Our electronics plant carries parts from the stores to the assembly lines by hand, all day.
We need a self-driving electric cart with a weighing rack on top to take over these rounds.

1. Quantity: 30 carts a year.
2. Payload: 100 kg, standing on our flat carrier boards. A board is 400 mm wide and 450 mm long, is slid in from the side, and is loaded up to 280 mm high. The load's centre may lie 75 mm left or right of the board's middle.
3. The cart weighs its load to 1 kg. It refuses to set off if the load is too heavy or badly placed.
4. Speed: at least 0.7 m/s with full load, also up 3% ramps. It must stand safely on a ramp with the power off.
5. Outside size: at most 1,000 mm long, 600 mm wide and 900 mm high. It must turn round in a 1.9 m aisle.
6. Floors are indoor and dry but uneven. One wheel may stand 8 mm above the plane of the others, and the cart must keep its grip.
7. People share the aisles. The cart must notice them on every side and stop within 0.35 m from full speed. Safety functions: PL d to ISO 13849-1; the cart as a whole: ISO 3691-4. A stop button must be in reach at both ends.
8. Power: a 25.6 V battery system, to suit our 28.8 V, 8 A chargers. Six hours on a charge at an average of 140 W.
9. Empty mass: under 90 kg. One person must be able to push a dead cart away.
10. Staff need a touchscreen, and a signal lamp that shows above the load.
11. One fitter must reach the battery and electrics with hand tools, without having to recalibrate the scale afterwards.
12. The maker is a small sheet-metal and machine shop with one welder. No moulds or press tools will be made for this job.

## Design

**What the numbers ask for**

I carry 80 kg empty in the sums, so 180 kg laden. On a 3% ramp, at 0.3 m/s² and with 1.5% rolling drag, the push is 180 × (0.29 + 0.30 + 0.15) = 133 N. On 65 mm wheel radius that is 4.3 N m at each of two driven wheels.

**1. Two driven wheels at the leading end, casters behind**

Running the wheels at different speeds turns the cart on the spot. A driven axle at mid-length would turn within about 1.03 m. But it needs casters at both ends, hence a sprung drive, and it takes the battery's place. The aisle allows 1.9 m, so the axle goes near the leading end. The farthest point is then an antenna knuckle, 821 mm from the axle's middle: a 1.64 m circle.

**2. Three points on the floor**

With four fixed wheels, one raised 8 mm can take the load off a driven wheel. Both casters therefore share one rocker, which tilts 2.4° each way onto rubber buffers. At 130 mm from the pin that is 5.4 mm up or down, or 11 mm between the casters. While both wheels point inward they stand only 200 mm apart, which leaves 200 mm × sin 2.4° = 8.4 mm. The buffers therefore sit 123 mm from the pin: at 150 mm they would stop the rocker at 2°, or 7 mm. At full tilt the beam's ends still clear the sheet above by 0.9 mm. A height of 8 mm takes 5.3 of the 5.5 mm between beam and buffer, and the pin's bolts have 0.5 mm play each way in their holes, so this gap must be set with a feeler before they are tightened.

The rocker beam is 82.55 × 12.7 mm aluminium flat. For 1.2 kN on the pin, each caster bends it with up to 600 N × 144.5 mm at the pivot block's screws, when its wheel points outward; over the 1,896 mm³ left beside their holes that is 46 MPa; 6061-T6 yields at 240.

The price is sideways stability. With the board at its rearmost, its load 75 mm off and the casters turned sideways, the lighter driven wheel gets about 12 kg of the load and 18 kg of the cart, or 17% of the total. With the casters swung forward for reversing, it is about 15%. I bar driving below 15%.

**3. Upright motors on right-angle gearboxes**

From the gearbox's output face to the centre line there are 118 mm. Motor, brake and encoder alone are 125 mm long, so two straight drives don't fit end to end between the wheels. The motors stand upright, 76 mm apart.

- Torque: 0.64 N m × 25 × 0.9 = 14 N m rated, 28 N m peak, against 4.3 needed.
- Speed: 3,000 / 25 = 120 rpm, which on 130 mm wheels is 0.82 m/s.
- Parking: the spring brake gives 0.8 × 25 = 20 N m at the wheel; the ramp asks 1.7. A latching hand release frees a dead cart.
- Coupling: a jaw coupling rated 26 N m, 52 peak, keeps wheel loads off the gearbox.
- Bearings: two 6204, 30 mm apart. The heavier wheel bears about 630 N, 28 mm outside the outer bearing, which sees 630 × 58 / 30 = 1.2 kN. From this weight alone, the 20 mm axle sees 22 MPa.

A welded frame can't align two shafts. One bored coupling housing centres both the gearbox and the bearing housing, and the frame only carries it.

**4. A welded tube frame with flat plates**

A folded-sheet body would need many long, accurate bends. Straight 25.4 × 2 mm square tube needs only a saw and a fixture. Plates of 7.94 mm carry the drives and 4.76 mm plate forms the tail's floor. Holes for the cover nuts are drilled after welding, so distortion doesn't shift them. The deck is 3.04 mm aluminium: 3.2 kg, where steel would be 9.

**5. The scale sits under the rack**

Weighing at the wheels would include the cart and every floor slope's effect on it. Four 50 kg bar cells carry only the rack. The worst cell sees 70% × 54% of 100 kg, plus its share of the rack: under 40 kg. A set screw 0.25 mm below each loaded end takes overloads.

The cells bolt through the deck to two aluminium beams. Deck, scale, rack, screen and lamp so lift off together once ten screws are out and three leads unplugged, with the cells' settings untouched. The four readings also give the load's place.

The rack is 20 mm slotted aluminium profile. A lower rail takes up to 70 kg over the board's 450 mm, on a 502 mm span: 47.5 N m over 737 mm³, or 64 MPa, where 6063-T6 yields at 170. The side opening is 317 mm high. The cells' nuts on the rails leave 487 mm for the board and stop it sliding lengthwise.

Sideways, friction alone would hold the board, and a knock can beat friction. So each lower rail carries a catch, whose sprung nose stands 6 mm above the rail and 2 mm off the board's edge. The board rides over it on the way in; a thumb presses it down to let the board out. At 0.82 m/s, with the panel end, 0.77 m from the axle, swinging out at 0.3 m/s, and on a 3% cross slope, the load pushes with 100 × (0.32 + 0.29) = 61 N. On the 60 mm arm, 20 mm wide and 4 mm thick, that is 14 MPa; pressing the nose down strains it by 1%.

**6. Three scanners, and a fourth to come**

Two scanners at opposite corners would do on a plain box, but here the wheels fill both leading corners. One scanner looks ahead through a slot at 154 mm height; the tail corners leave it 158°. Two more hang under the panel corners with their beams at 52 mm, 8 mm below the body, and cover the flanks and the rear. A steel ring guards each low one's optics.

Going ahead, the quick stop is 1.5 m/s²: 0.82² / 3 = 0.22 m, plus 0.08 m for a tenth of a second's reaction. A speed monitor reads both encoders itself and drops contactors and brakes if the ramp isn't kept.

**7. Power and leads**

The pack is 25.6 V, 40 Ah: 1,024 Wh, or 7.3 h at 140 W, which leaves a reserve at six hours. It lies on the floor pan close to the driven axle. Motor and brake leads run in a duct on one side of it, signal, fan and buzzer leads on the other. A relay keeps the charge socket dead until a plug is in, and a plugged charger bars driving.

**Making, at 30 a year**

- Frame: sawn tube and bar, laser-cut plate, a few bent sheets; MIG welded, then powder coated.
- Drive plates: laser-cut, then bored; both are welded on one bar through their bores.
- Axles, bearing and coupling housings: turned; the axle seats ground.
- Rocker, pivot block, cell beams: sawn aluminium flat, drilled.
- Covers and brackets: laser-cut, bent where needed; coated or zinc plated.
- Corners, screen cradle, stop dish: PA12 printed in powder and painted, as their curves would otherwise need moulds.
- Board catches: printed likewise, but dyed black, as paint would crack where they flex.
- Bought: motors, gearboxes, couplings, wheels, casters, battery, scanners, load cells, controls and the electronics, but for one circuit board of my own that reads the cells and switches the lamps.
- Rack: slotted profile, sawn, drilled or tapped, and anodised.

**Assembly**

1. Weld, drill and coat the frame; set its nuts.
2. Offer up each gearmotor with its coupling housing from below. Push the axle unit in from outside; four M8 screws clamp both to the drive plate.
3. Bolt in the rocker and casters; fit and level the scanners.
4. Fit the electronics plate, battery and leads.
5. Fit the control panel with its computer, then the tail skin, corners, lights and wheels.
6. Build deck, scale, rack, screen and lamp on the bench and screw them on.
7. Add antennas and side covers. Test brakes and stops with the wheels raised, then calibrate.

**Check against the brief**

| Need | Verdict |
|---|---|
| 30 a year, no moulds or press tools | Met |
| 100 kg, board and load height | Met: lower rails at 64 of 170 MPa, worst cell under 40 of 50 kg; 487 mm for the 450 mm board, 317 mm high |
| Load 75 mm off the middle | Open: on paper 17% on the lighter wheel, but about 15% when reversing, which is the limit, so the cart may refuse such a load. End stops on the lower rails must keep the board at the leading end of its 37 mm play, which gives about 17%; then to be tested |
| Weighing to 1 kg | To be tested |
| Refusing a heavy or badly placed load | To be tested |
| 0.7 m/s, 3% ramp, parking | Met: 0.82 m/s; 14 N m against 4.3; brake 20 against 1.7 |
| Size | Met: about 908 × 545 × 779 mm, over antennas and screw heads |
| 1.9 m aisle | Met: 1.64 m |
| 8 mm uneven floor | Met once the buffers' gap is set: 11 mm while the casters trail alike, 8.4 mm while both wheels point inward |
| People noticed on every side | Missed low ahead and at the tail corners; gaps are listed below, the rest is to be tested |
| Stop in 0.35 m | About 0.3 m calculated; to be tested |
| PL d, ISO 3691-4 | Not shown: the failure rate of each safety function has to be calculated, and the whole cart tested |
| Stop buttons at both ends | Missed, as too low: about 245 and 315 mm above the floor, so one has to stoop. Both must move to the top of the rack, near 700 mm, at the price of two more plugs; their housings, and a way for their leads past the scale, have to be worked out |
| Six hours at 140 W | Met on paper; to be tested |
| 28.8 V, 8 A charger | Met: the charge line is fused at 10 A |
| Under 90 kg | Estimate about 80 kg, without the parts still missing; to be weighed |
| Dead cart pushed by hand | Brakes release by hand; push to be tested |
| Touchscreen, lamp above the load | Met: lamp from 735 mm, load top at 637 |
| Service | Met: ten screws and three plugs open it, or five plugs with the stop buttons on the rack; calibration to be confirmed |

Weak spots, and what must change:

- Ahead, things lower than 154 mm pass under the beam, and a sliver under 50 mm wide at each tail corner is unseen. A fourth scanner must look ahead from under the tail's floor, at foot height; its place has to be worked out. The model below still lacks this scanner, the stop buttons on the rack, the board's end stops and the rocker's lock, and no cart may be released before all of them are in.
- At the panel end, what overhangs above 52 mm is unseen, so that end moves at 0.3 m/s at most.
- A badly placed load can tip the standing cart until the rocker meets its buffer. A lock must hold the rocker, but only while the cart stands: the brakes can also drop on the move, when both driven wheels need their load. What drives this lock, and where it fits, has to be worked out.
- The board catches flex each time a board passes; how long they last is to be tested.
- A quick stop down a 3% ramp asks 180 × 1.79 / 2 = 161 N of each driven wheel, and at the 15% limit the lighter one bears 265 N. With the load's centre 0.5 m up and the cart's at a guessed 0.25, so about 0.4 m together, a forward stop adds 161 × 0.4 / 0.56 = 115 N, and 0.42 grip will do. Whether the tyres have that on the plant's floors must be measured before release; if not, top speed and deceleration must come down. In reverse the casters stand only 0.5 m from the axle and the stop takes 129 N away, so the wheel would slide. There the controller is set to 0.6 m/s²: that asks 80 / 201 = 0.40 and takes 0.3² / 1.2 + 0.03 = 0.11 m.

design.py (build123d, millimetres) builds the pieces and their assembly, and ends with product, the parts list, where each made piece names the folder of its shop programs. Its other words: bodies: what moves as one, the first standing still; joins: how the copies of a body hold; joints: a tree, each at 0 in the pose drawn; stops: copies that meet at the end of a range; couples: gears, screws, belts and cables; rolls: how it runs on the floor; cables: drawn only; order: each copy with the way it comes from, and how far; show: about six seconds of the product at work; along: threaded on before the wire is fixed; carries: the load of its use; yearly: how many are made in a year; spec: the ratings, loads, sizes and flows of such a product; drives: what moves each axis; tools: tool points with their payload. Part 1 of 5:

FILE: design.py
"""Self-driving cart with a weighing rack. x runs across the body, y from the panel end to the wheel end, z up."""

import math
from collections import namedtuple
from itertools import accumulate

from build123d import *


SIDES = (-1, 1)
UP, DOWN, FORE, AFT, RIGHT, LEFT = (0, 0, 1), (0, 0, -1), (0, 1, 0), (0, -1, 0), (1, 0, 0), (-1, 0, 0)
CLEAR = {3: 3.4, 4: 4.5, 5: 5.5, 6: 6.6, 8: 9, 10: 11}
PITCH = {3: 0.5, 4: 0.7, 5: 0.8, 6: 1, 8: 1.25, 10: 1.5}
CLINCH = {3: (4.2, 6.3, 1.5), 4: (5.4, 7.9, 2), 5: (6.4, 8.7, 2)}  # shank, body, height
RIVET_NUT = {3: (5, 6, 8), 4: (6, 7, 9)}  # hole, countersunk head, length as set
SUNK_HEAD = {3: 6.72, 5: 11.2}  # ISO 10642
GAP = 0.5  # between covers

# Stock thicknesses
SKIN, SHEET, TRAY_T, DECK_T, BRIDGE_T, PLATE_T, DRIVE_T = 1.52, 1.9, 2.28, 3.04, 3.42, 4.76, 7.94

# Body
HALF_W, SILL_Z, DECK_Z = 270, 60, 315
NOSE_Y, SEAM_Y, ARCH_Y, TAIL_SEAM_Y, TAIL_Y, TAIL_R = -430, -305, 266, 368, 442, 50
LIGHT_Z, LIGHT_H = 123, 20
ARCH_Z = LIGHT_Z + LIGHT_H / 2
DECK_EDGE_Y = -284

# Welded frame
TUBE, TUBE_WALL, TUBE_R, VENT = 25.4, 2, 3, 4
FRAME_X = HALF_W - SKIN
RAIL_X, INNER_X = FRAME_X - TUBE / 2, FRAME_X - TUBE
PAN_TOP, FRAME_TOP = SILL_Z + SHEET, DECK_Z - DECK_T
LOW_Z, LOW_TOP = PAN_TOP + TUBE / 2, PAN_TOP + TUBE
TOP_Z, TOP_UNDER = FRAME_TOP - TUBE / 2, FRAME_TOP - TUBE
POST_Y, CASTER_Y, WAIST_Y = SEAM_Y + TUBE / 2, -190, ARCH_Y - TUBE / 2
MIDDLE_Y = 2 * CASTER_Y - POST_Y
LOW_RAIL_Y, TOP_RAIL_END = -322, TAIL_SEAM_Y - 2
CHANNEL_W, CHANNEL_H = 19.05, 12.7
CHANNEL_Y, CHANNEL_L = POST_Y + TUBE / 2, WAIST_Y - POST_Y - TUBE
LIGHT_LEAD_Y, LIGHT_LEAD_D = -266, 10
PAN_X, PAN_NOSE_Y, CASTER_WELL = 264, -415, (436, 176)
DRIVE_DECK_Z, DRIVE_DECK_INSET = 135, 3.5
DRIVE_DECK_TOP = DRIVE_DECK_Z + PLATE_T

# Screws of the covers
SKIN_PITCH, SKIN_ROW_Z, SKIN_COLUMN_Z, SKIRT_Z = 128, 302, (156, 229), 96
SKIN_ROW_Y = [POST_Y + k * SKIN_PITCH for k in range(6)]
TAIL_POST_Y = SKIN_ROW_Y[-1]
SKIN_SCREWS = [(y, SKIN_ROW_Z) for y in SKIN_ROW_Y] + [(y, z) for y in (POST_Y, TAIL_POST_Y) for z in SKIN_COLUMN_Z]
SKIRT_SCREWS = [(y, z) for y in (POST_Y, WAIST_Y) for z in (LOW_Z, SKIRT_Z)]
DECK_ROW_Y = (-260, -96, 166)
PANEL_TOP_X, PANEL_TOP_Y = [k * 103 for k in range(-2, 3)], -296
PANEL_FOOT_X, PANEL_FOOT_Y = (-170, 0, 170), -405

# Blue corners
CORNER_W, CORNER_WALL, CORNER_ARC_Y, CORNER_ARC_Z, CORNER_EDGE_R = 53, 3, -312, 165, 2.5
CORNER_X = HALF_W - CORNER_W
GROOVE_DEPTH, LAMP_L, LAMP_DEPTH, LAMP_H = 24, 96, 19, 16
LAMP_Y, LAMP_LEAD_Y = SEAM_Y - 1 - LAMP_L / 2, -350
CORNER_SCREW_X, CORNER_SCREW_Z, CORNER_SIDE_Y, CORNER_SINK = 228, (85, 189), -313, 3
STAY_X, STAY_Y, STAY_LIP = 242, -419, 21
STAY_Z = sum(CORNER_SCREW_Z) / 2
TAIL_ARC = (HALF_W - TAIL_R, TAIL_Y - TAIL_R)
TAIL_LEG = TAIL_ARC[1] - TAIL_SEAM_Y
TAIL_BOSS_R, TAIL_FOOT_ANGLES, SHELF = 36, (20, 70), 8

# Control panel: (x, v) are across it and up its slope from the knee
PANEL_Y, KNEE_Z, PANEL_LEAN, PANEL_FOOT, PANEL_R = -422, 175, 37, 26, 2
PANEL_X = CORNER_X - GAP
WINDOW, WINDOW_X, WINDOW_V = (57, 21), 55, (34, 85, 136)
SLOT, SLOT_X, SLOT_V, SLOT_PINS = (78, 22), 132, 83, 49
CONTROL_X, CONTROL_STEP = 178, 17
MAIN_SWITCH_AT, CHARGE_AT = (-CONTROL_X, 131), (-CONTROL_X, 90)
FUSES_AT = [(-CONTROL_X + s * CONTROL_STEP, v) for v in (63, 38, 13) for s in SIDES]
STOP_AT, START_AT = (CONTROL_X, 144), (CONTROL_X, 105)
BUTTONS_AT = [(CONTROL_X + s * CONTROL_STEP, 70) for s in SIDES]
SOCKETS_AT = [(CONTROL_X + s * CONTROL_STEP, 19) for s in SIDES]
CONTROL_D, FUSE_D, PANEL_PLAY = 22, 12, 0.3  # IEC 60947-5-1 hole of 22.3
NOTCH_W, NOTCH_R = 3.2, 12.95  # its notch keys the stop button
SWITCH_PINS, SWITCH_PIN_D = [(s * 15.5, 0) for s in SIDES], 3  # they take the main switch's torque
PORT_Z, PORT_NOSE, PORT_PLATE, PORT_T, PORT_SCREW_X = 154.5, (197, 25, 3), (224, 34), 0.91, 106
PORT_FLOAT = 1.5  # each way, between the computer and what holds it
PORT_FACE_SCREWS = [(s * 93, t * 9) for s in SIDES for t in SIDES]
PORT_WINDOW, PORT_WINDOW_X, POWER_KEY_X, POWER_KEY_D = (142, 21), -16, 80, 16
SERIAL_X, SERIAL_Z, SERIAL_CUT, SERIAL_SCREWS = (-40, 0, 40), 113, (18, 10), 25  # DE-9
SMA_D, SMA_PITCH = 6.35, 0.706  # RP-SMA, 1/4-36
FLAT = {CONTROL_D: 10, FUSE_D: 5.3, SMA_D: 2.7}  # from the axis: whatever has a screw cap sits in a D hole
ANTENNA_AT, ANTENNA_LEAN, WHIP_AT, WHIP_LEAN = (-181, 100), 9, (-58, 159), -38

# Tail skin
TAIL_FLANGE, TAIL_SCREW_X, TAIL_SCREW_Y = 24, 130, 432
TAIL_SKIN_X = TAIL_ARC[0] - TAIL_LEG - GAP
SCAN_SLOT_Y, SCAN_SLOT_Z, HOOD_NOTCH_W, HOOD_NOTCH_Y, TAIL_FOOT_Y = 400, 175, 62, 408, 386  # the skin steps back to leave the leading scanner its view
FAN_AT, FAN, FAN_DEPTH, FAN_HOLES, FAN_GUARD_T, BUZZER_AT = (125, 244), 80, 25, 71.5, 2, (0, 270)
TAIL_STOP_AT = (-125, 244)  # diagonally opposite the panel's stop button
DISH_D, DISH_FLOOR_D, DISH_DEPTH, DISH_WALL, DISH_FLANGE, DISH_HOLES = 96, 60, 41, 3, 110, 92  # only the button's stroke stands out of it

# Drives: sizes along the axle count outward from the drive plate's outer face
AXLE_Y, WHEEL_D, WHEEL_W = 340, 130, 32
AXLE_Z = WHEEL_D / 2
DRIVE_X = 224
AXLE_D, BEARING_D, BEARING_W, INNER_RING_D = 20, 47, 14, 28.6  # 6204
OUTER_BEARING, INNER_BEARING = -5, -35
HOUSING_D, HOUSING_END, FLANGE_D, FLANGE_T, FLANGE_FLATS, NOSE_D, NOSE_END, LIP_D = 56, -41, 92, 8, 70, 52, 12, 41
PILOT_PLAY = 0.06
HOUSING_BOLTS = [(s * 25.5, t * 25.5) for s in SIDES for t in SIDES]
BORE_GROOVE, AXLE_GROOVE = (49.5, 1.85), (19, 1.3)  # DIN 472 and DIN 471
SEAT_D, WHEEL_SEAT_D, COLLAR_D, STUB_D = AXLE_D + 0.01, AXLE_D - 0.03, 26, 14  # k6 under the bearings
HUB_START = OUTER_BEARING + BEARING_W
AXLE_END, HUB_FACE, STUB_START, STUB_END, END_THREAD, END_WASHER_T = 38, 39, -40, -60, 19, 4
WHEEL_KEY, STUB_KEY = (6, 20, 3.5), (5, 16, 3)  # DIN 6885: width, length, depth in the shaft
WHEEL_KEY_AT, STUB_KEY_AT = 24, -50.5
COUPLING_D, COUPLING_HUB, SPIDER = 40, 17, 16
GEAR_X, GEAR_SQUARE, GEAR_PILOT, GEAR_SHAFT, GEAR_KEY_AT, GEAR_RATIO = 118, 60, 50, 30, 20.5, 25
GEAR_BOLTS = [(35 * math.cos(math.radians(a)), 35 * math.sin(math.radians(a))) for a in range(45, 360, 90)]
MOTOR_BACK, MOTOR_RISE, MOTOR_L, BRAKE_L, ENCODER_L, MOTOR_SHAFT = 80, 52, 75, 32, 18, 25
MOTOR_X, MOTOR_Z = GEAR_X - MOTOR_BACK, AXLE_Z + MOTOR_RISE
BELL_D, BELL_SQUARE, BELL_FLANGE_T, BELL_FOOT_D, BELL_FOOT_T = 60, 69.85, 15, 82, 8  # the coupling's housing
BELL_START, BELL_STEP, BELL_END = GEAR_X - DRIVE_X, HOUSING_END - 2, -DRIVE_T
YOKE_Z, YOKE_H, YOKE_X, YOKE_BOW, YOKE_PIN, RELEASE_ANGLE = 14, 8, (28.5, 31.5), (31, 37), 5, 12  # the brake's hand release
RELEASE_Z, HANDLE_REACH, HANDLE_BALL = MOTOR_Z + MOTOR_L + YOKE_Z, 86, 16
RELEASE_WINDOW, RELEASE_WINDOW_Z = (36, 50), 211  # the ball stays behind the skin, and a finger lifts it through this window

# Casters on their rocker
CASTER_X, CASTER_H, CASTER_D, CASTER_W, TRAIL, CASTER_PLATE, CASTER_PLATE_T = 130, 128, 100, 32, 30, (104, 82), 4  # at any swivel they stay inside the nose scanners' lines to the tyres
CASTER_BOLTS = [(s * 40, t * 30) for s in SIDES for t in SIDES]
ROCKER, ROCKER_GAP, ROCKER_ANGLE, BUFFER, BUFFER_X = (2 * CASTER_X + CASTER_PLATE[0], 82.55, 12.7), 5.5, 2.4, (20, 16.8, 3), 123
PIVOT_BLOCK, PIVOT_SCREWS = (44.45, 169.5, 25.4), [(s * 15.5, t * 28) for s in SIDES for t in SIDES]
PIVOT_Z = CASTER_H - PIVOT_BLOCK[2] / 2
BUSH_BORE, BUSH_D, BUSH_L, BUSH_FLANGE_D, BUSH_FLANGE_T = 16, 18, 17, 24, 1
PIN_D, PIN_L = 15.875, MIDDLE_Y - POST_Y - TUBE - 2 * BRIDGE_T
BRIDGE_X, BRIDGE_R, BRIDGE_Z = 232, 4, CASTER_H + ROCKER[2] + ROCKER_GAP + BUFFER[2]
BRIDGE_TOP = BRIDGE_Z + BRIDGE_T

# Battery and scanners
BATTERY, BATTERY_Y, BATTERY_PLAY, TRAY_LIP = (330, 230, 88), 112, 1.5, 22
PAD, PAD_SQUEEZE = (316, 30, 6), 2
BATTERY_Z = PAN_TOP + SKIN + PAD[2] - PAD_SQUEEZE
BATTERY_TOP = BATTERY_Z + BATTERY[2]
GRIP, GRIP_D, GRIP_X = (125, 50), 10, 85
STRAP_W, STRAP_Y, STRAP_SCREW_X, STRAP_END_X = 40, (70, 180), 182, 193
DUCT_W, DUCT_H, DUCT_L, DUCT_X, DUCT_Y, DUCT_SCREWS = 34, 40, 280, 218, 85, (-110, 110)
SCANNER, SCANNER_BODY, SCANNER_H, SCANNER_BEAM, SCANNER_HOLE = 60, 46, 86, 68, 60  # heights from its base; the hole that its hood passes
PULL_R, PUSH_R, LEVEL_GAP, LEVEL_SCREW_L = 17, 25, 1.5, 8  # three pairs of screws level each scanner, by 1.5 degrees any way, and lock each other
SOCKET_PLATE, SOCKET_RISE, SOCKET_SIDE_Y, SOCKETS_X = (38, 22, 4), 21, -4, (-9.5, 9.5)  # safety signals, and Ethernet
M12_D, M12_L, M12_GRIP, M12_PLUG = 12, 10, 8, (15, 45)  # IEC 61076-2-101
SCANNER_Y, BEAM_Z, SCANNER_LEAD, SCANNER_LEAD_D = 404, 154, (104, 350), 20
SCANNER_FOOT = BEAM_Z - SCANNER_BEAM
GUARD_X, GUARD_Y, GUARD_FLANGE, GUARD_WINDOW = 38, (374, 440), 26, (42, 20)
GUARD_SCREWS = [(s * 54, y) for s in SIDES for y in (410, 430)]
NOSE_SCANNER_X, NOSE_SCANNER_Y, NOSE_BEAM_Z, NOSE_SCANNER_TURN = 202, -347, 52, 120
NOSE_SCANNER_TOP = NOSE_BEAM_Z + SCANNER_BEAM
BRACKET_W, BRACKET_Y, BRACKET_SCREW_X, BRACKET_SCREW_Y = 56, (-369, SEAM_Y, -281), 16, -289
SKID_Z, SKID_D, SKID_BORE, SKID_SOLE, SKID_LEAD = (31, 46), 64, 55, (44, 50), 5.5  # a ring round each nose scanner's tip, under its beam
SKID_ARM, SKID_ARM_TURN = (12.7, 48, 25.4), 35  # in the sector that the scanner doesn't see

# Electrics
MOUNT_D, MOUNT_H = 20, 15
MOUNTS = [(s * 221, CASTER_Y + t * 68) for s in SIDES for t in SIDES]
TRAY_X, TRAY_Y = 232, (-278, -52)
TRAY_Z = BRIDGE_TOP + MOUNT_H
TRAY_TOP = TRAY_Z + TRAY_T
DIN_Y, DIN_L, DIN_W, DIN_H, DIN_SCREW_X = -100, 430, 35, 7.5, (-195, 0, 195)  # EN 60715 top-hat rail
DIN_TOP = TRAY_TOP + DIN_H
CONTACTOR = (45, 77, 86)
MODULES = {"Contactor-1": CONTACTOR, "Contactor-2": CONTACTOR, "Main fuse-1": (22, 80, 65), "Distribution block-1": (33, 50, 48), "Branch fuses-1": (35, 80, 65), "Charge relay-1": (18, 80, 65),
           "Terminal strip-1": (50, 60, 52), "Converter 12 V-1": (52, 90, 55), "Converter 5 V-1": (18, 90, 55),
           "Safety controller-1": (60, 90, 95), "Safety expansion-1": (22.5, 90, 95), "Speed monitor-1": (22.5, 90, 95)}  # side by side, from the left
MODULE_ENDS = list(accumulate(size[0] for size in MODULES.values()))
MODULE_X = {name: end - (size[0] + MODULE_ENDS[-1]) / 2 for (name, size), end in zip(MODULES.items(), MODULE_ENDS)}
PLATE_DUCT_Y, PLATE_DUCT_L, ROW_Y = -168, 380, -232
DRIVER, DRIVER_X, ROUTER, ROUTER_X, INERTIAL, INERTIAL_X = (104, 83, 25), -135, (66, 74, 25), -28, (24, 24, 12), 40
EAR, EAR_T = 10, 2
BOARD, BOARD_X, BOARD_T, STANDOFF_L = (130, 84), 132, 1.6, 12
BOARD_HOLES = [(s * 60, t * 37) for s in SIDES for t in SIDES]
BOARD_Z = TRAY_Z + STANDOFF_L
BOARD_PLUGS = {"supply": (-44, 35), "left strip": (-32, 35), "left lamp": (-22, 35), "right strip": (-12, 35), "right lamp": (-2, 35), "tower": (10, 35), "buzzer": (24, 35), "fan": (38, 35),
               "scale": (-27, -35), "start": (19, -35), "pause": (31, -35), "safety": (43, -35)}
BOARD_USB = (58, 0)
CLIP, CLIP_WALL, CROSS_CLIP_Y = (20, 12, 13), 2, 282
COMPUTER, COMPUTER_Z = (200, 96, 37), 134
COMPUTER_Y = PANEL_Y + PORT_NOSE[2] + COMPUTER[1] / 2
COMPUTER_SOCKETS = {name: (x, 25) for name, x in (("driver", -88), ("router", -34), ("battery", 8), ("supply", 24), ("inertial", 40), ("board", 56), ("service 1", 88), ("service 2", 72))}
COMPUTER_SOCKETS |= {f"serial {k}": (x, 10) for k, x in enumerate(SERIAL_X, 1)}
COMPUTER_SCREWS = [(s * 106, y) for s in SIDES for y in (-376, -340)]
SHELF_X, SHELF_FOOT_X, SHELF_Y = 120, 98, (-390, -326)

# Weighing rack
PROFILE, PROFILE_SLOT, PROFILE_LIP, PROFILE_CORE, PROFILE_BORE, PROFILE_TAP = 20, 6, 1.8, 7.8, 4.2, 18
RACK_X, RACK_Y, RACK_TOP = 190, (-215, 428), 695
CELL, CELL_L, CELL_HOLES, CELL_Y, STUD_L = 12.7, 55, 40, (-140, 362), 50
CELL_SHIM, JAM_NUT_H, CELL_SPACER, STUD_DEPTH = 3.04, 4.7, 2, 10  # a key holds the stud at this depth in its cell while the jam nut locks it
CELL_X, CELL_Z = RACK_X + CELL_HOLES, DECK_Z + CELL_SHIM
CELL_LEADS = [(s * 160, y - 32) for y in CELL_Y for s in SIDES]
GROMMET_HOLE = 8
CELL_BEAM, JUNCTION_BOX = (478, 38.1, 12.7), (80, 36, 22)
CELL_BEAM_Z = FRAME_TOP - CELL_BEAM[2]
OVERLOAD_L, OVERLOAD_GAP = 25, 0.25  # set with a feeler: a cell lands on its stop just over its rating
RACK_Z = CELL_Z + CELL + JAM_NUT_H + CELL_SPACER
RACK_LOW, RACK_HIGH = RACK_Z + PROFILE / 2, RACK_TOP - PROFILE / 2
RACK_ENDS = (RACK_Y[0] + PROFILE / 2, RACK_Y[1] - PROFILE / 2)
RACK_L, END_RAIL_L, UPRIGHT_L = RACK_Y[1] - RACK_Y[0], 2 * RACK_X - PROFILE, RACK_HIGH - RACK_LOW - PROFILE
GUSSET, GUSSET_W, GUSSET_T, GUSSET_HOLE = 28, 18, 4.5, 18
CAP_R, RACK_WASHER_T = 3, 1.2
CATCH_FOOT, CATCH_END, CATCH_W, CATCH_TOP, CATCH_ARM_T = (-20, 28), 96, 22, 7, 4  # its arm springs from the foot
CATCH_NOSE, CATCH_RISE, CATCH_PLAY, CATCH_NUTS, CATCH_SINK_D = 16, 6, 2, (-12, 12), 10.5
CATCH_MID = CATCH_END - CATCH_NOSE / 2
LOWER_RAIL_Y, LOWER_RAIL_L = RACK_Y[0] + CAP_R, RACK_L - CAP_R

# Screen: v runs up its face from the middle of the display, w out of it
SCREEN_Y, SCREEN_Z, SCREEN_LEAN = -277, 624, 13
TABLET, DISPLAY = (248, 164, 10), (220, 140)
BEZEL, BEZEL_R, BEZEL_FACE, BEZEL_WINDOW, BEZEL_EAR, BEZEL_EAR_V, POCKET_R = (282, 178), 22, 2, (240, 150), (300, 114), -4, 6
BEZEL_SCREWS = [(s * 135, v) for s in SIDES for v in (44, -55)]
PLUG_V, PLUG_W = -2, 14
CRADLE_X, CRADLE_BACK, CRADLE_TOP, CRADLE_UNDER, CRADLE_FOOT_Z, CRADLE_FOOT_Y = 145, -20, 715, 674, 533, -235
CRADLE_SCREW_X, CRADLE_LUG, CRADLE_PLAY, CRADLE_WEB_Z = (40, 153), 161, 0.3, 600
TIES_Z, TIES_X, SCREEN_LEAD = (510, 390), (-46, -157), 5.5

# Signal tower
TOWER_AT, TOWER_D, TOWER_Z, TOWER_SOCKET = (202, -250), 41, 570, 24
LENS_Z, LENS_H, LENS_RIBS, TOWER_CAP, TOWER_LIP = 735, 36, 30, 8, 1
POLE_D, POLE_WALL = 17.462, 2.4
FOOT_D, FOOT_T, FOOT_BOSS, FOOT_H, FOOT_FLOOR, FOOT_THREAD, FOOT_STUB, FOOT_BORE, FOOT_SCREW_Z = 34, 3, 28, 17, 3, 16, 17, 9, 11
FOOT_FLATS, TOWER_PLATE_X, TOWER_PLATE_Y = 24, (-50, 38), (-26, 50)  # the plate, from the tower's axis, clears the frame by 3
POLE_Z = DECK_Z + FOOT_FLOOR
POLE_L = TOWER_Z + TOWER_SOCKET - POLE_Z


# ---------------------------------------------------------------- modelling aids

Drilled = namedtuple("Drilled", "at along d depth tapped sunk", defaults=(False, 0))
Bent = namedtuple("Bent", "plane points thickness radius")  # the metal lies left of the points


def at(point, z=UP, x=None):
    """The place at a point whose z axis points along z."""
    return Plane(origin=point, x_dir=x or (FORE if abs(z[0]) > 0.9 else RIGHT), z_dir=z).location


def block(xs, ys, zs, mode=Mode.ADD):
    with Locations((sum(xs) / 2, sum(ys) / 2, sum(zs) / 2)):
        Box(abs(xs[1] - xs[0]), abs(ys[1] - ys[0]), abs(zs[1] - zs[0]), mode=mode)


def rod(d, start, along, length, mode=Mode.ADD):
    with Locations(at(start, along)):
        Cylinder(d / 2, length, align=(Align.CENTER, Align.CENTER, Align.MIN), mode=mode)


def drill(holes):
    """Tapped holes are drawn at their major diameter."""
    for hole in holes:
        with Locations(at(hole.at, tuple(-a for a in hole.along))):
            if hole.sunk:
                CounterSinkHole(hole.d / 2, hole.sunk / 2, hole.depth, counter_sink_angle=90)
            else:
                rod(hole.d, (0, 0, 0), DOWN, hole.depth, Mode.SUBTRACT)


def span(width):
    return (-width / 2, width / 2)


def outline(points, plane=Plane.XY, rounds=None):
    """A polygon; rounds gives the radius at some of its corners, by their number."""
    with BuildSketch() as sketch:
        with BuildLine():
            Polyline(*points, close=True)
        make_face()
        for corner, radius in (rounds or {}).items():
            fillet(sketch.vertices().sort_by_distance((*points[corner], 0))[0], radius)
    face = sketch.sketch.face()
    return plane * (face if face.normal_at().Z > 0 else -face)


def turned(profile):
    """The half section of a round piece, from (diameter, z) pairs."""
    return outline([(d / 2, z) for d, z in profile], Plane.XZ)


def hexagon(flats, z, turn=0):
    with BuildSketch(Plane.XY.offset(z)) as sketch:
        RegularPolygon(flats / 2, 6, major_radius=False, rotation=turn)
    return sketch.sketch


def bent_section(bent):
    """The section of a bent sheet, with its inside and outside radii."""
    line = [Vector(*p) for p in bent.points]
    left = [Vector(0, 0, 1).cross((b - a).normalized()) for a, b in zip(line, line[1:])]
    back = [p + (m + n) * (bent.thickness / (1 + m.dot(n))) for p, m, n in zip(line, left[:1] + left, left + left[-1:])]
    rounds = {}
    for k in range(1, len(line) - 1):
        radii = (bent.radius + bent.thickness, bent.radius)
        rounds[k], rounds[2 * len(line) - 1 - k] = radii if left[k - 1].cross(left[k]).Z > 0 else radii[::-1]
    return outline([(p.X, p.Y) for p in line + back[::-1]], bent.plane, rounds)


def slope(x, v, w=0):
    """A point on the leaning face of the control panel, w out of it."""
    lean = math.radians(PANEL_LEAN)
    return (x, PANEL_Y + v * math.sin(lean) - w * math.cos(lean), KNEE_Z + v * math.cos(lean) + w * math.sin(lean))


def screen(x, v, w=0):
    """A point on the screen's face, w out of it."""
    lean = math.radians(SCREEN_LEAN)
    return (x, SCREEN_Y + v * math.sin(lean) - w * math.cos(lean), SCREEN_Z + v * math.cos(lean) + w * math.sin(lean))


SLOPE_OUT = tuple(Vector(slope(0, 0, 1)) - Vector(slope(0, 0)))
SCREEN_OUT = tuple(Vector(screen(0, 0, 1)) - Vector(screen(0, 0)))


def tail_boss(angle, side=1):
    return (side * (TAIL_ARC[0] + TAIL_BOSS_R * math.cos(math.radians(angle))), TAIL_ARC[1] + TAIL_BOSS_R * math.sin(math.radians(angle)))


# ---------------------------------------------------------------- welded frame

def tube_section(plane):
    with BuildSketch(plane) as sketch:
        RectangleRounded(TUBE, TUBE, TUBE_R)
        RectangleRounded(TUBE - 2 * TUBE_WALL, TUBE - 2 * TUBE_WALL, TUBE_R - TUBE_WALL, mode=Mode.SUBTRACT)
    return sketch.sketch


def nut_seat(point, along, d):
    """For a rivet nut, through one wall."""
    return Drilled(point, along, RIVET_NUT[d][0], 2 * TUBE_WALL, sunk=RIVET_NUT[d][1])


def side_of_tube(y, z, d, side=1):
    return nut_seat((side * TUBE / 2, y, z), (-side, 0, 0), d)


def top_of_tube(x, y, d):
    return nut_seat((x, y, TUBE / 2), DOWN, d)


TOP_RAIL_L, LOW_RAIL_L = TOP_RAIL_END - SEAM_Y, ARCH_Y - LOW_RAIL_Y
POST_L, TAIL_POST_L = TOP_UNDER - LOW_TOP, TOP_UNDER - DRIVE_DECK_TOP
TOP_RAIL_HOLES = {s: [side_of_tube(y - SEAM_Y, SKIN_ROW_Z - TOP_Z, 4, s) for y in SKIN_ROW_Y] + [top_of_tube(0, y - SEAM_Y, 3) for y in DECK_ROW_Y] for s in SIDES}
LOW_RAIL_HOLES = [side_of_tube(y - LOW_RAIL_Y, 0, d) for y, d in ((CORNER_SIDE_Y, 3), (POST_Y, 4), (WAIST_Y, 4))]
POST_HOLES = [side_of_tube(0, z - LOW_TOP, 4) for z in (SKIRT_Z, *SKIN_COLUMN_Z)]
TAIL_POST_HOLES = [side_of_tube(0, z - DRIVE_DECK_TOP, 4) for z in SKIN_COLUMN_Z]
CROSS_TUBE_HOLES = [Drilled((INNER_X - TUBE / 2, -TUBE / 2, 0), FORE, VENT, 2 * TUBE_WALL)]
BRACKET_SCREWS_AT = [(s * NOSE_SCANNER_X + t * BRACKET_SCREW_X, BRACKET_SCREW_Y) for s in SIDES for t in SIDES]
NOSE_TUBE_HOLES = [top_of_tube(x, y - POST_Y, 4) for x, y in BRACKET_SCREWS_AT]
PANEL_BEAM_HOLES = [top_of_tube(x, PANEL_TOP_Y - POST_Y, 4) for x in PANEL_TOP_X]
CHANNEL_HOLES = [Drilled((0, LIGHT_LEAD_Y - CHANNEL_Y, 0), RIGHT, LIGHT_LEAD_D, 2 * TUBE_WALL)]
CELL_BLOCK_T = TUBE / 2


def make_right_top_rail():
    with BuildPart() as part:
        extrude(tube_section(Plane.XZ), TOP_RAIL_L, dir=FORE)
        drill(TOP_RAIL_HOLES[1])
    return part.part


def make_left_top_rail():
    with BuildPart() as part:
        add(mirror(make_right_top_rail(), Plane.YZ, mode=Mode.PRIVATE))
    return part.part


def make_bottom_rail():
    with BuildPart() as part:
        extrude(tube_section(Plane.XZ), LOW_RAIL_L, dir=FORE)
        drill(LOW_RAIL_HOLES)
    return part.part


def make_post():
    with BuildPart() as part:
        extrude(tube_section(Plane.XY), POST_L)
        drill(POST_HOLES)
    return part.part


def make_tail_post():
    with BuildPart() as part:
        extrude(tube_section(Plane.XY), TAIL_POST_L)
        drill(TAIL_POST_HOLES)
    return part.part


def make_cross_tube():
    with BuildPart() as part:
        extrude(tube_section(Plane.YZ), INNER_X, both=True)
        drill(CROSS_TUBE_HOLES)
    return part.part


def make_nose_tube():
    """The cross tube that carries the two nose scanners."""
    with BuildPart() as part:
        extrude(tube_section(Plane.YZ), INNER_X, both=True)
        drill(NOSE_TUBE_HOLES)
    return part.part


def make_panel_beam():
    with BuildPart() as part:
        extrude(tube_section(Plane.YZ), INNER_X, both=True)
        drill(PANEL_BEAM_HOLES)
    return part.part


SKID_UNDER = SKID_Z[0] + (SKID_D - SKID_SOLE[1]) / 2


def make_scanner_skid():
    """What passes under the beam meets this ring, and not the optics; dirt falls through it."""
    low, top = SKID_Z
    with BuildPart() as part:
        revolve(turned([(SKID_SOLE[0], low), (SKID_SOLE[1], low), (SKID_D, SKID_UNDER), (SKID_D, top), (SKID_BORE, top), (SKID_BORE, low + SKID_LEAD)]), Axis.Z)
    return part.part


def make_skid_arm():
    """It reaches from the skid to under the nose tube; z = 0 is the pan's underside."""
    with BuildPart() as part:
        block(span(SKID_ARM[0]), (0, SKID_ARM[1]), (-SKID_ARM[2], 0))
    return part.part


def make_tube_plug():  # its ribs are drawn smooth
    with BuildPart() as part:
        with BuildSketch():
            RectangleRounded(TUBE, TUBE, TUBE_R)
        extrude(amount=1.5)
        chamfer(part.edges().group_by(Axis.Z)[-1], 0.8)
        with BuildSketch():
            RectangleRounded(TUBE - 2 * TUBE_WALL + 0.04, TUBE - 2 * TUBE_WALL + 0.04, TUBE_R - TUBE_WALL)
            Rectangle(TUBE - 4 * TUBE_WALL, TUBE - 4 * TUBE_WALL, mode=Mode.SUBTRACT)
        extrude(amount=-9)
    return part.part


def make_light_channel():
    with BuildPart() as part:
        block((0, CHANNEL_H), (0, CHANNEL_L), span(CHANNEL_W))
        block((TUBE_WALL, CHANNEL_H), (0, CHANNEL_L), span(CHANNEL_W - 2 * TUBE_WALL), Mode.SUBTRACT)
        drill(CHANNEL_HOLES)
    return part.part


def make_cell_block():
    """A seat for the end of a cell beam, flush with the top rail's underside."""
    with BuildPart() as part:
        block(span(TUBE), span(TUBE), (0, CELL_BLOCK_T))
    return part.part


STRAP_SCREWS = [(s * STRAP_SCREW_X, y) for y in STRAP_Y for s in SIDES]
DUCT_SCREWS_AT = [(s * DUCT_X, DUCT_Y + y) for s in SIDES for y in DUCT_SCREWS]
SHELF_SCREWS = COMPUTER_SCREWS  # plumb below them


def make_floor_pan():
    with BuildPart() as part:
        with BuildSketch():
            with Locations((0, (PAN_NOSE_Y + WAIST_Y) / 2)):
                RectangleRounded(2 * PAN_X, WAIST_Y - PAN_NOSE_Y, 3)
            with Locations((0, CASTER_Y)):
                SlotOverall(*CASTER_WELL, mode=Mode.SUBTRACT)
            with Locations(*[(s * NOSE_SCANNER_X, NOSE_SCANNER_Y) for s in SIDES]):
                Circle(SCANNER_HOLE / 2, mode=Mode.SUBTRACT)
            with Locations(*SHELF_SCREWS):
                Circle(4 / 2 + PORT_FLOAT, mode=Mode.SUBTRACT)
            with Locations(*[(x, PANEL_FOOT_Y) for x in PANEL_FOOT_X]):
                Circle(CLEAR[4] / 2, mode=Mode.SUBTRACT)
            with Locations(*STRAP_SCREWS):
                Circle(CLINCH[5][0] / 2, mode=Mode.SUBTRACT)
            with Locations(*DUCT_SCREWS_AT):
                Circle(CLINCH[4][0] / 2, mode=Mode.SUBTRACT)
        extrude(amount=SHEET)
    return part.part


BRIDGE = Bent(Plane.YZ, [(-PIN_L / 2, LOW_Z - BRIDGE_Z), (-PIN_L / 2, 0), (PIN_L / 2, 0), (PIN_L / 2, LOW_Z - BRIDGE_Z)], BRIDGE_T, BRIDGE_R)
BRIDGE_HOLES = [Drilled((x, y - CASTER_Y, BRIDGE_T), DOWN, CLINCH[5][0], BRIDGE_T) for x, y in MOUNTS]
BRIDGE_HOLES += [Drilled((0, s * PIN_L / 2, PIVOT_Z - BRIDGE_Z), (0, s, 0), CLEAR[8], BRIDGE_T) for s in SIDES]


def make_caster_bridge():
    """Its legs lap the cross tubes, and are welded with a rocker pin bolted between them."""
    with BuildPart() as part:
        extrude(bent_section(BRIDGE), BRIDGE_X, both=True)
        drill(BRIDGE_HOLES)
    return part.part


TAIL_FEET = [tail_boss(a, s) for s in SIDES for a in TAIL_FOOT_ANGLES]
DRIVE_DECK_HOLES = [Drilled((x, y, PLATE_T), DOWN, 5, PLATE_T, True) for x, y in GUARD_SCREWS] + [Drilled((s * TAIL_SCREW_X, TAIL_FOOT_Y, PLATE_T), DOWN, CLEAR[4], PLATE_T) for s in SIDES]
DRIVE_DECK_HOLES += [Drilled((x, y, PLATE_T), DOWN, CLEAR[3], PLATE_T) for x, y in TAIL_FEET]


def make_drive_deck():
    """Between the tail corners it runs out flush with the skin, as the floor of the scanner's slot."""
    x, y, r = HALF_W - DRIVE_DECK_INSET, TAIL_Y - DRIVE_DECK_INSET, TAIL_R - DRIVE_DECK_INSET
    half = [(x, ARCH_Y), (x, y), (TAIL_SKIN_X, y), (TAIL_SKIN_X - DRIVE_DECK_INSET, TAIL_Y)]
    with BuildPart() as part:
        extrude(outline(half + [(-a, b) for a, b in half[::-1]], rounds={1: r, 6: r}), PLATE_T)
        with BuildSketch():
            with Locations((0, AXLE_Y - 2)):
                RectangleRounded(2 * MOTOR_X + GEAR_SQUARE + 8, GEAR_SQUARE + 26, 4)  # the motors pass it with their sockets and yokes
            with Locations((0, (AXLE_Y + SCANNER_Y) / 2)):
                SlotCenterToCenter(SCANNER_Y - AXLE_Y, SCANNER_HOLE, rotation=90)
            with Locations(SCANNER_LEAD):
                Circle(SCANNER_LEAD_D / 2)
        extrude(amount=PLATE_T, mode=Mode.SUBTRACT)
        drill(DRIVE_DECK_HOLES)
    return part.part


DRIVE_PLATE_TOP, DRIVE_PLATE_UNDER, DRIVE_PLATE_END = DRIVE_DECK_Z - AXLE_Z, -35, 48


def make_drive_plate():
    """x is up and y along the body, from the axle. Both plates are welded with one bar through their bores."""
    root = ARCH_Y - AXLE_Y
    corners = [(DRIVE_PLATE_TOP, root), (DRIVE_PLATE_TOP, DRIVE_PLATE_END), (DRIVE_PLATE_UNDER, DRIVE_PLATE_END), (DRIVE_PLATE_UNDER, -DRIVE_PLATE_END), (PAN_TOP - AXLE_Z, root)]
    with BuildPart() as part:
        extrude(outline(corners, rounds={2: 12, 3: 12}), DRIVE_T)
        with Locations((0, 0, DRIVE_T)):
            Hole(HOUSING_D / 2)
        with Locations(*[(x, y, DRIVE_T) for x, y in HOUSING_BOLTS]):
            Hole(CLEAR[8] / 2)
    return part.part


def make_bulkhead():
    with BuildPart() as part:
        with BuildSketch():
            Rectangle(2 * (DRIVE_X - DRIVE_T), DRIVE_DECK_Z - LOW_Z)
        extrude(amount=SHEET)
    return part.part


STAY_H = 2 * (STAY_Z - PAN_TOP)
STAY = Bent(Plane.XY, [(-STAY_LIP, 0), (0, 0), (0, SEAM_Y - STAY_Y)], SHEET, PANEL_R)
STAY_HOLES = [Drilled((CORNER_SCREW_X - STAY_X, 0, z - STAY_Z), FORE, CLINCH[3][0], SHEET) for z in CORNER_SCREW_Z]


def make_corner_stay():
    """Alike above and below its middle: turned over, it serves the other side."""
    with BuildPart() as part:
        extrude(bent_section(STAY), STAY_H / 2, both=True)
        with BuildSketch(Plane.YZ):
            with Locations(((SEAM_Y - STAY_Y) / 2, 0)):
                RectangleRounded(64, 96, 12)
        extrude(amount=-SHEET, mode=Mode.SUBTRACT)
        drill(STAY_HOLES)
    return part.part


TRAY_HALF = BATTERY[1] / 2 + BATTERY_PLAY + SKIN
BATTERY_TRAY = Bent(Plane.YZ, [(-TRAY_HALF, TRAY_LIP), (-TRAY_HALF, 0), (TRAY_HALF, 0), (TRAY_HALF, TRAY_LIP)], SKIN, PANEL_R)


def make_battery_tray():
    with BuildPart() as part:
        extrude(bent_section(BATTERY_TRAY), BATTERY[0] / 2 - 5, both=True)
    return part.part


# ---------------------------------------------------------------- covers

DECK_SCREWS = [(s * RAIL_X, y) for s in SIDES for y in DECK_ROW_Y]
DECK_TAIL_SCREWS = [(s * TAIL_SCREW_X, TAIL_SCREW_Y) for s in SIDES] + [tail_boss(45, s) for s in SIDES]
DECK_HOLES = [Drilled((x, y, DECK_T), DOWN, CLEAR[3], DECK_T, sunk=SUNK_HEAD[3]) for x, y in DECK_SCREWS + DECK_TAIL_SCREWS]
CELLS = [(s, y) for y in CELL_Y for s in SIDES]


def make_deck():
    """Its two ears reach over the rails, beside the control panel, up to the blue corners."""
    half = [(CORNER_X, DECK_EDGE_Y), (CORNER_X, SEAM_Y), (HALF_W, SEAM_Y), (HALF_W, TAIL_Y)]
    with BuildPart() as part:
        extrude(outline(half + [(-x, y) for x, y in half[::-1]], rounds={2: 1.5, 3: TAIL_R, 4: TAIL_R, 5: 1.5}), DECK_T)
        with BuildSketch():
            with Locations(*[(s * CELL_X, y) for s, y in CELLS]):
                Circle(CLEAR[6] / 2)
            with Locations(*[(s * RACK_X, y) for s, y in CELLS]):
                Circle(CLEAR[10] / 2)  # for the overload screws
            with Locations(*CELL_LEADS):
                Circle(GROMMET_HOLE / 2)
            with Locations(TOWER_AT):
                Circle((FOOT_THREAD + GAP) / 2)
        extrude(amount=DECK_T, mode=Mode.SUBTRACT)
        drill(DECK_HOLES)
    return part.part


def side_sheet(ys, zs, screws):
    """x runs along the body and y up."""
    with BuildSketch() as sketch:
        with Locations((sum(ys) / 2, sum(zs) / 2)):
            RectangleRounded(ys[1] - ys[0], zs[1] - zs[0], 1.5)
        with Locations(*screws):
            Circle(CLEAR[4] / 2, mode=Mode.SUBTRACT)
    return sketch.sketch


def make_side_skin():
    with BuildPart() as part:
        extrude(side_sheet((SEAM_Y, TAIL_SEAM_Y - GAP), (ARCH_Z, FRAME_TOP - GAP), SKIN_SCREWS), SKIN)
    return part.part


def make_skirt():
    with BuildPart() as part:
        extrude(side_sheet((SEAM_Y, ARCH_Y), (SILL_Z, ARCH_Z - LIGHT_H), SKIRT_SCREWS), SKIN)
    return part.part


DIFFUSER_T = 1.5


def make_diffuser():
    with BuildPart() as part:
        with BuildSketch():
            Rectangle(ARCH_Y - SEAM_Y, LIGHT_H - 2 * GAP)
        extrude(amount=DIFFUSER_T)
    return part.part


PANEL_TOP = FRAME_TOP + SHEET
BROW_Y = PANEL_Y + (PANEL_TOP - KNEE_Z) * math.tan(math.radians(PANEL_LEAN))
PANEL = Bent(Plane.YZ, [(DECK_EDGE_Y - GAP, PANEL_TOP), (BROW_Y, PANEL_TOP), (PANEL_Y, KNEE_Z), (PANEL_Y, PAN_TOP), (PANEL_Y + PANEL_FOOT, PAN_TOP)], SHEET, PANEL_R)
NUT_CONTROLS = [CHARGE_AT, START_AT, *BUTTONS_AT, *SOCKETS_AT]
JACK_SCREWS_X = [x + s * SERIAL_SCREWS / 2 for x in SERIAL_X for s in SIDES]


def d_hole(thread):
    with BuildSketch() as sketch:
        Circle((thread + PANEL_PLAY) / 2)
        with Locations((0, FLAT[thread] + PANEL_PLAY / 2)):
            Rectangle(thread, thread, align=(Align.CENTER, Align.MIN), mode=Mode.SUBTRACT)
    return sketch.sketch


def make_control_panel():
    socket_hole, fuse_hole, antenna_hole = d_hole(CONTROL_D), d_hole(FUSE_D), d_hole(SMA_D)
    with BuildPart() as part:
        extrude(bent_section(PANEL), PANEL_X, both=True)
        with BuildSketch(Plane(at(slope(0, 0), SLOPE_OUT))):
            with Locations(*[(s * WINDOW_X, v) for s in SIDES for v in WINDOW_V]):
                RectangleRounded(*WINDOW, 3)
            with Locations(*[(s * SLOT_X, SLOT_V) for s in SIDES]):
                SlotOverall(*SLOT, rotation=90)
                with Locations((0, -SLOT_PINS), (0, SLOT_PINS)):
                    Circle(CLEAR[3] / 2)
            with Locations(MAIN_SWITCH_AT, STOP_AT, START_AT, *BUTTONS_AT):
                Circle((CONTROL_D + PANEL_PLAY) / 2)
            with Locations(MAIN_SWITCH_AT), Locations(*SWITCH_PINS):
                Circle((SWITCH_PIN_D + PANEL_PLAY) / 2)
            with Locations(STOP_AT):
                Rectangle(NOTCH_W, NOTCH_R, align=(Align.CENTER, Align.MIN))
            with Locations(CHARGE_AT, *SOCKETS_AT):
                add(socket_hole)
            with Locations(*FUSES_AT):
                add(fuse_hole)
        extrude(amount=-SHEET, mode=Mode.SUBTRACT)
        with BuildSketch(Plane(at((0, PANEL_Y, 0), AFT))):
            with Locations((0, PORT_Z)):
                RectangleRounded(PORT_NOSE[0] + 2 * PORT_FLOAT, PORT_NOSE[1] + 2 * PORT_FLOAT, 2)
            with Locations(*[(s * PORT_SCREW_X, PORT_Z) for s in SIDES]):
                Circle(CLINCH[3][0] / 2)
            with Locations(*[(x, SERIAL_Z) for x in SERIAL_X]):
                RectangleRounded(*SERIAL_CUT, 2)
            with Locations(*[(x, SERIAL_Z) for x in JACK_SCREWS_X]):
                Circle(3.2 / 2)
            with Locations(ANTENNA_AT):
                add(antenna_hole)
        extrude(amount=-SHEET, mode=Mode.SUBTRACT)
        drill([Drilled((x, PANEL_TOP_Y, PANEL_TOP), DOWN, CLEAR[4], SHEET) for x in PANEL_TOP_X])
        drill([Drilled((x, PANEL_FOOT_Y, PAN_TOP), UP, CLINCH[4][0], SHEET) for x in PANEL_FOOT_X])
    return part.part


def make_port_plate():
    with BuildPart() as part:
        with BuildSketch():
            RectangleRounded(*PORT_PLATE, 2)
            with Locations((PORT_WINDOW_X, 0)):
                RectangleRounded(*PORT_WINDOW, 1, mode=Mode.SUBTRACT)
            with Locations((POWER_KEY_X, 0)):
                Circle((POWER_KEY_D + 1) / 2, mode=Mode.SUBTRACT)
            with Locations(*PORT_FACE_SCREWS):
                SlotCenterToCenter(2 * PORT_FLOAT, CLEAR[3], rotation=90, mode=Mode.SUBTRACT)  # the shelf sets the computer's height
            with Locations(*[(s * PORT_SCREW_X, 0) for s in SIDES]):
                Circle(CLEAR[3] / 2, mode=Mode.SUBTRACT)
        extrude(amount=PORT_T)
    return part.part


SCAN_SLOT_BACK = SCAN_SLOT_Y - TAIL_Y
TAIL_SKIN = Bent(Plane.YZ, [(SCAN_SLOT_BACK - TAIL_FLANGE, DRIVE_DECK_TOP), (SCAN_SLOT_BACK, DRIVE_DECK_TOP), (SCAN_SLOT_BACK, SCAN_SLOT_Z), (0, SCAN_SLOT_Z), (0, FRAME_TOP), (-TAIL_FLANGE, FRAME_TOP)], SKIN, PANEL_R)
FAN_SCREWS = [(s * FAN_HOLES / 2, t * FAN_HOLES / 2) for s in SIDES for t in SIDES]
DISH_SCREWS = [(s * DISH_HOLES / 2, t * DISH_HOLES / 2) for s in SIDES for t in SIDES]
NOTCH_CORNER_R = 3


def make_tail_skin():
    with BuildPart() as part:
        extrude(bent_section(TAIL_SKIN), TAIL_SKIN_X, both=True)
        with BuildSketch(Plane.XZ):
            with Locations(FAN_AT):
                for row in range(-4, 5):
                    with Locations((0, row * 8)):
                        SlotOverall(2 * round(math.sqrt(37 ** 2 - (row * 8) ** 2)), 5)
                with Locations(*FAN_SCREWS):
                    Circle(CLEAR[4] / 2)
            with Locations(TAIL_STOP_AT):
                Circle(DISH_D / 2)
                with Locations(*DISH_SCREWS):
                    Circle(CLEAR[4] / 2)
            with Locations(BUZZER_AT):
                Circle((CONTROL_D + PANEL_PLAY) / 2)
            with Locations(*[(s * MOTOR_X, RELEASE_WINDOW_Z) for s in SIDES]):
                RectangleRounded(*RELEASE_WINDOW, 10)
        extrude(amount=SKIN, mode=Mode.SUBTRACT)
        with BuildSketch(Plane.XY.offset(DRIVE_DECK_TOP)):
            with Locations((0, HOOD_NOTCH_Y - TAIL_Y)):
                RectangleRounded(HOOD_NOTCH_W, SCANNER, NOTCH_CORNER_R, align=(Align.CENTER, Align.MAX))
        extrude(amount=SCAN_SLOT_Z + SKIN - DRIVE_DECK_TOP, mode=Mode.SUBTRACT)
        for s in SIDES:
            drill([Drilled((s * TAIL_SCREW_X, TAIL_SCREW_Y - TAIL_Y, FRAME_TOP), DOWN, CLINCH[3][0], SKIN),
                   Drilled((s * TAIL_SCREW_X, TAIL_FOOT_Y - TAIL_Y, DRIVE_DECK_TOP), UP, CLINCH[4][0], SKIN)])
    return part.part


def make_stop_dish():
    """The yellow recess for the leading end's stop button, wide enough for a palm; z = 0 is the skin's face."""
    with BuildPart() as part:
        with BuildSketch(Plane.XY.offset(-SKIN)):
            RectangleRounded(DISH_FLANGE, DISH_FLANGE, 9)
            with Locations(*DISH_SCREWS):
                Circle(CLEAR[4] / 2, mode=Mode.SUBTRACT)
        extrude(amount=-DISH_WALL)
        revolve(turned([(0, -SKIN), (DISH_D + 2 * DISH_WALL, -SKIN), (DISH_FLOOR_D + 2 * DISH_WALL, -DISH_DEPTH - DISH_WALL), (0, -DISH_DEPTH - DISH_WALL)]), Axis.Z)
        revolve(turned([(0, -SKIN), (DISH_D, -SKIN), (DISH_FLOOR_D, -DISH_DEPTH), (0, -DISH_DEPTH)]), Axis.Z, mode=Mode.SUBTRACT)
        with BuildSketch(Plane.XY.offset(-DISH_DEPTH)):
            Circle((CONTROL_D + PANEL_PLAY) / 2)
            Rectangle(NOTCH_W, NOTCH_R, align=(Align.CENTER, Align.MIN))
        extrude(amount=-DISH_WALL, mode=Mode.SUBTRACT)
    return part.part


def corner_profile(x, inset):
    """The side view of a panel corner: upright below, a quarter ellipse above."""
    back, under = SEAM_Y - GAP, SILL_Z
    with BuildSketch(Plane.YZ.offset(x)) as sketch:
        with Locations((CORNER_ARC_Y, CORNER_ARC_Z)):
            Ellipse(CORNER_ARC_Y - NOSE_Y - inset, PANEL_TOP - CORNER_ARC_Z - inset)
            Rectangle(HALF_W, DECK_Z, align=(Align.MAX, Align.MIN), mode=Mode.INTERSECT)
        Polygon((NOSE_Y + inset, under), (back, under), (back, PANEL_TOP - inset), (CORNER_ARC_Y, PANEL_TOP - inset),
                (CORNER_ARC_Y, CORNER_ARC_Z), (NOSE_Y + inset, CORNER_ARC_Z), align=None)
    return sketch.sketch

def make_right_corner():
    """A hollow shell; x counts from its inner face."""
    wall, floor, lap = CORNER_WALL, CORNER_W - GROOVE_DEPTH, 6
    behind = [(PANEL_Y + lap, SILL_Z), slope(0, 0, -lap)[1:], slope(0, 190, -lap)[1:], (SEAM_Y + lap, DECK_Z + lap), (SEAM_Y + lap, SILL_Z)]
    with BuildPart() as part:
        extrude(corner_profile(0, 0), CORNER_W, dir=RIGHT)
        rims = [e for e in part.edges() if e.bounding_box().size.X < GAP and e.center().Z > SILL_Z + GAP and e.center().Y < SEAM_Y - 2 * GAP]
        fillet(rims, CORNER_EDGE_R)
        extrude(corner_profile(wall, wall), CORNER_W - 2 * wall, dir=RIGHT, mode=Mode.SUBTRACT)
        extrude(outline(behind, Plane.YZ), wall, mode=Mode.SUBTRACT)  # open behind the control panel
        block((floor - 2, CORNER_W - 1), (NOSE_Y + 2, SEAM_Y - GAP), (LIGHT_Z - LIGHT_H / 2 - wall, ARCH_Z + wall))
        block((floor, CORNER_W), (NOSE_Y, SEAM_Y), (LIGHT_Z - LIGHT_H / 2, ARCH_Z), Mode.SUBTRACT)  # the light's groove
        rod(LIGHT_LEAD_D, (floor, LAMP_LEAD_Y, LIGHT_Z), LEFT, wall, Mode.SUBTRACT)
        block((floor, FRAME_X - CORNER_X), (LOW_RAIL_Y - 1, SEAM_Y), (SILL_Z, LOW_TOP + 1), Mode.SUBTRACT)  # laps over the bottom rail
        for z in CORNER_SCREW_Z:
            rod(11, (CORNER_SCREW_X - CORNER_X, STAY_Y, z), AFT, STAY_Y - NOSE_Y - 2.5)
            drill([Drilled((CORNER_SCREW_X - CORNER_X, NOSE_Y, z), FORE, CLEAR[3], STAY_Y - NOSE_Y),
                   Drilled((CORNER_SCREW_X - CORNER_X, NOSE_Y, z), FORE, 6.5, CORNER_SINK)])
        drill([Drilled((CORNER_W, CORNER_SIDE_Y, LOW_Z), LEFT, CLEAR[3], wall)])
    return part.part


def make_left_corner():
    with BuildPart() as part:
        add(mirror(make_right_corner(), Plane.YZ, mode=Mode.PRIVATE))
    return part.part


def make_tail_corner():
    """About the centre of its arc; alike on both sides of its diagonal."""
    def plan(radius, z):
        return outline([(-TAIL_LEG, -TAIL_LEG), (radius, -TAIL_LEG), (radius, radius), (-TAIL_LEG, radius)], Plane.XY.offset(z), {2: radius})

    with BuildPart() as part:
        extrude(plan(TAIL_R, ARCH_Z), FRAME_TOP - ARCH_Z)
        extrude(plan(TAIL_R - CORNER_WALL, ARCH_Z), FRAME_TOP - ARCH_Z, mode=Mode.SUBTRACT)
        with BuildSketch(Plane.XY.offset(DRIVE_DECK_TOP), Plane.XY.offset(FRAME_TOP - SHELF)):  # shelves for the inserts
            Circle(TAIL_R - 1)
            Circle(TAIL_BOSS_R - 8, mode=Mode.SUBTRACT)
            Rectangle(TAIL_R, TAIL_R, align=Align.MIN, mode=Mode.INTERSECT)
        extrude(amount=SHELF)
        for angle, z in [(45, FRAME_TOP)] + [(a, DRIVE_DECK_TOP + SHELF) for a in TAIL_FOOT_ANGLES]:
            x, y = tail_boss(angle)
            drill([Drilled((x - TAIL_ARC[0], y - TAIL_ARC[1], z), DOWN, 4, SHELF)])
    return part.part


# ---------------------------------------------------------------- drives

BORE_GROOVE_Z, AXLE_GROOVE_Z = INNER_BEARING - BORE_GROOVE[1], INNER_BEARING - AXLE_GROOVE[1]
COLLAR_START = INNER_BEARING + BEARING_W
SPIGOT_D, STUB_FIT_D = HOUSING_D - PILOT_PLAY, STUB_D - 0.02
LEAD_IN = 0.8


def make_bearing_housing():
    c = LEAD_IN
    profile = [(BEARING_D + 2 * c, HOUSING_END), (SPIGOT_D - 2 * c, HOUSING_END), (SPIGOT_D, HOUSING_END + c), (SPIGOT_D, 0), (FLANGE_D, 0), (FLANGE_D, FLANGE_T),
               (NOSE_D, FLANGE_T), (NOSE_D, NOSE_END), (LIP_D, NOSE_END), (LIP_D, HUB_START), (BEARING_D, HUB_START), (BEARING_D, INNER_BEARING),
               (BORE_GROOVE[0], INNER_BEARING), (BORE_GROOVE[0], BORE_GROOVE_Z), (BEARING_D, BORE_GROOVE_Z), (BEARING_D, HOUSING_END + c)]
    with BuildPart() as part:
        revolve(turned(profile), Axis.Z)
        block(span(FLANGE_FLATS), span(2 * FLANGE_D), span(2 * FLANGE_D), Mode.INTERSECT)
        with Locations(*[(x, y, FLANGE_T) for x, y in HOUSING_BOLTS]):
            Hole(CLEAR[8] / 2, FLANGE_T)
    return part.part


def key_outline(key, shaft_d, z):
    """A round-ended key, on the floor of its keyway in the +x side of a shaft."""
    with BuildSketch(Plane.YZ.offset(shaft_d / 2 - key[2])) as sketch:
        with Locations((0, z)):
            SlotOverall(key[1], key[0], rotation=90)
    return sketch.sketch


def hub_keyway(key, shaft_d, zs):
    block((0, shaft_d / 2 - key[2] + key[0] + 0.3), span(key[0] + 0.03), zs, Mode.SUBTRACT)


END_DRILL, END_DRILL_DEPTH = 6.8, 24


def make_axle():
    c = LEAD_IN
    tip = AXLE_END - END_DRILL_DEPTH
    profile = [(0, STUB_END), (STUB_FIT_D - 2 * c, STUB_END), (STUB_FIT_D, STUB_END + c), (STUB_FIT_D, STUB_START), (SEAT_D - 2 * c, STUB_START), (SEAT_D, STUB_START + c),
               (SEAT_D, AXLE_GROOVE_Z), (AXLE_GROOVE[0], AXLE_GROOVE_Z), (AXLE_GROOVE[0], INNER_BEARING), (SEAT_D, INNER_BEARING), (SEAT_D, COLLAR_START),
               (COLLAR_D, COLLAR_START), (COLLAR_D, OUTER_BEARING), (SEAT_D, OUTER_BEARING), (SEAT_D, HUB_START - 0.5), (WHEEL_SEAT_D, HUB_START - 0.5), (WHEEL_SEAT_D, AXLE_END - c),
               (WHEEL_SEAT_D - 2 * c, AXLE_END), (8, AXLE_END), (8, AXLE_END - END_THREAD), (END_DRILL, AXLE_END - END_THREAD), (END_DRILL, tip), (0, tip - 0.3 * END_DRILL)]
    with BuildPart() as part:
        revolve(turned(profile), Axis.Z)
        extrude(key_outline(WHEEL_KEY, AXLE_D, WHEEL_KEY_AT), WHEEL_KEY[0], mode=Mode.SUBTRACT)
        extrude(key_outline(STUB_KEY, STUB_D, STUB_KEY_AT), STUB_KEY[0], mode=Mode.SUBTRACT)
    return part.part


BELL_HOLES = [Drilled((x, y, BELL_END), DOWN, 8, BELL_FLANGE_T, True) for x, y in HOUSING_BOLTS] + [Drilled((x, y, BELL_START), UP, CLEAR[5], BELL_FOOT_T) for x, y in GEAR_BOLTS]


def make_coupling_housing():
    """One bore centres the gearbox's pilot and the bearing housing's spigot, and so holds the two shafts in line.
    The key for the gearbox's screws passes through the tapped holes."""
    c, waist = LEAD_IN, (BELL_START + BELL_FOOT_T, BELL_END - BELL_FLANGE_T)
    profile = [(GEAR_PILOT + 2 * c, BELL_START), (BELL_FOOT_D, BELL_START), (BELL_FOOT_D, waist[0]), (BELL_D, waist[0]), (BELL_D, waist[1]), (FLANGE_D, waist[1]), (FLANGE_D, BELL_END),
               (HOUSING_D + 2 * c, BELL_END), (HOUSING_D, BELL_END - c), (HOUSING_D, BELL_STEP), (GEAR_PILOT, BELL_STEP), (GEAR_PILOT, BELL_START + c)]
    with BuildPart() as part:
        revolve(turned(profile), Axis.Z)
        block(span(BELL_SQUARE), span(BELL_SQUARE), (BELL_START, BELL_END), Mode.INTERSECT)
        drill(BELL_HOLES)
    return part.part
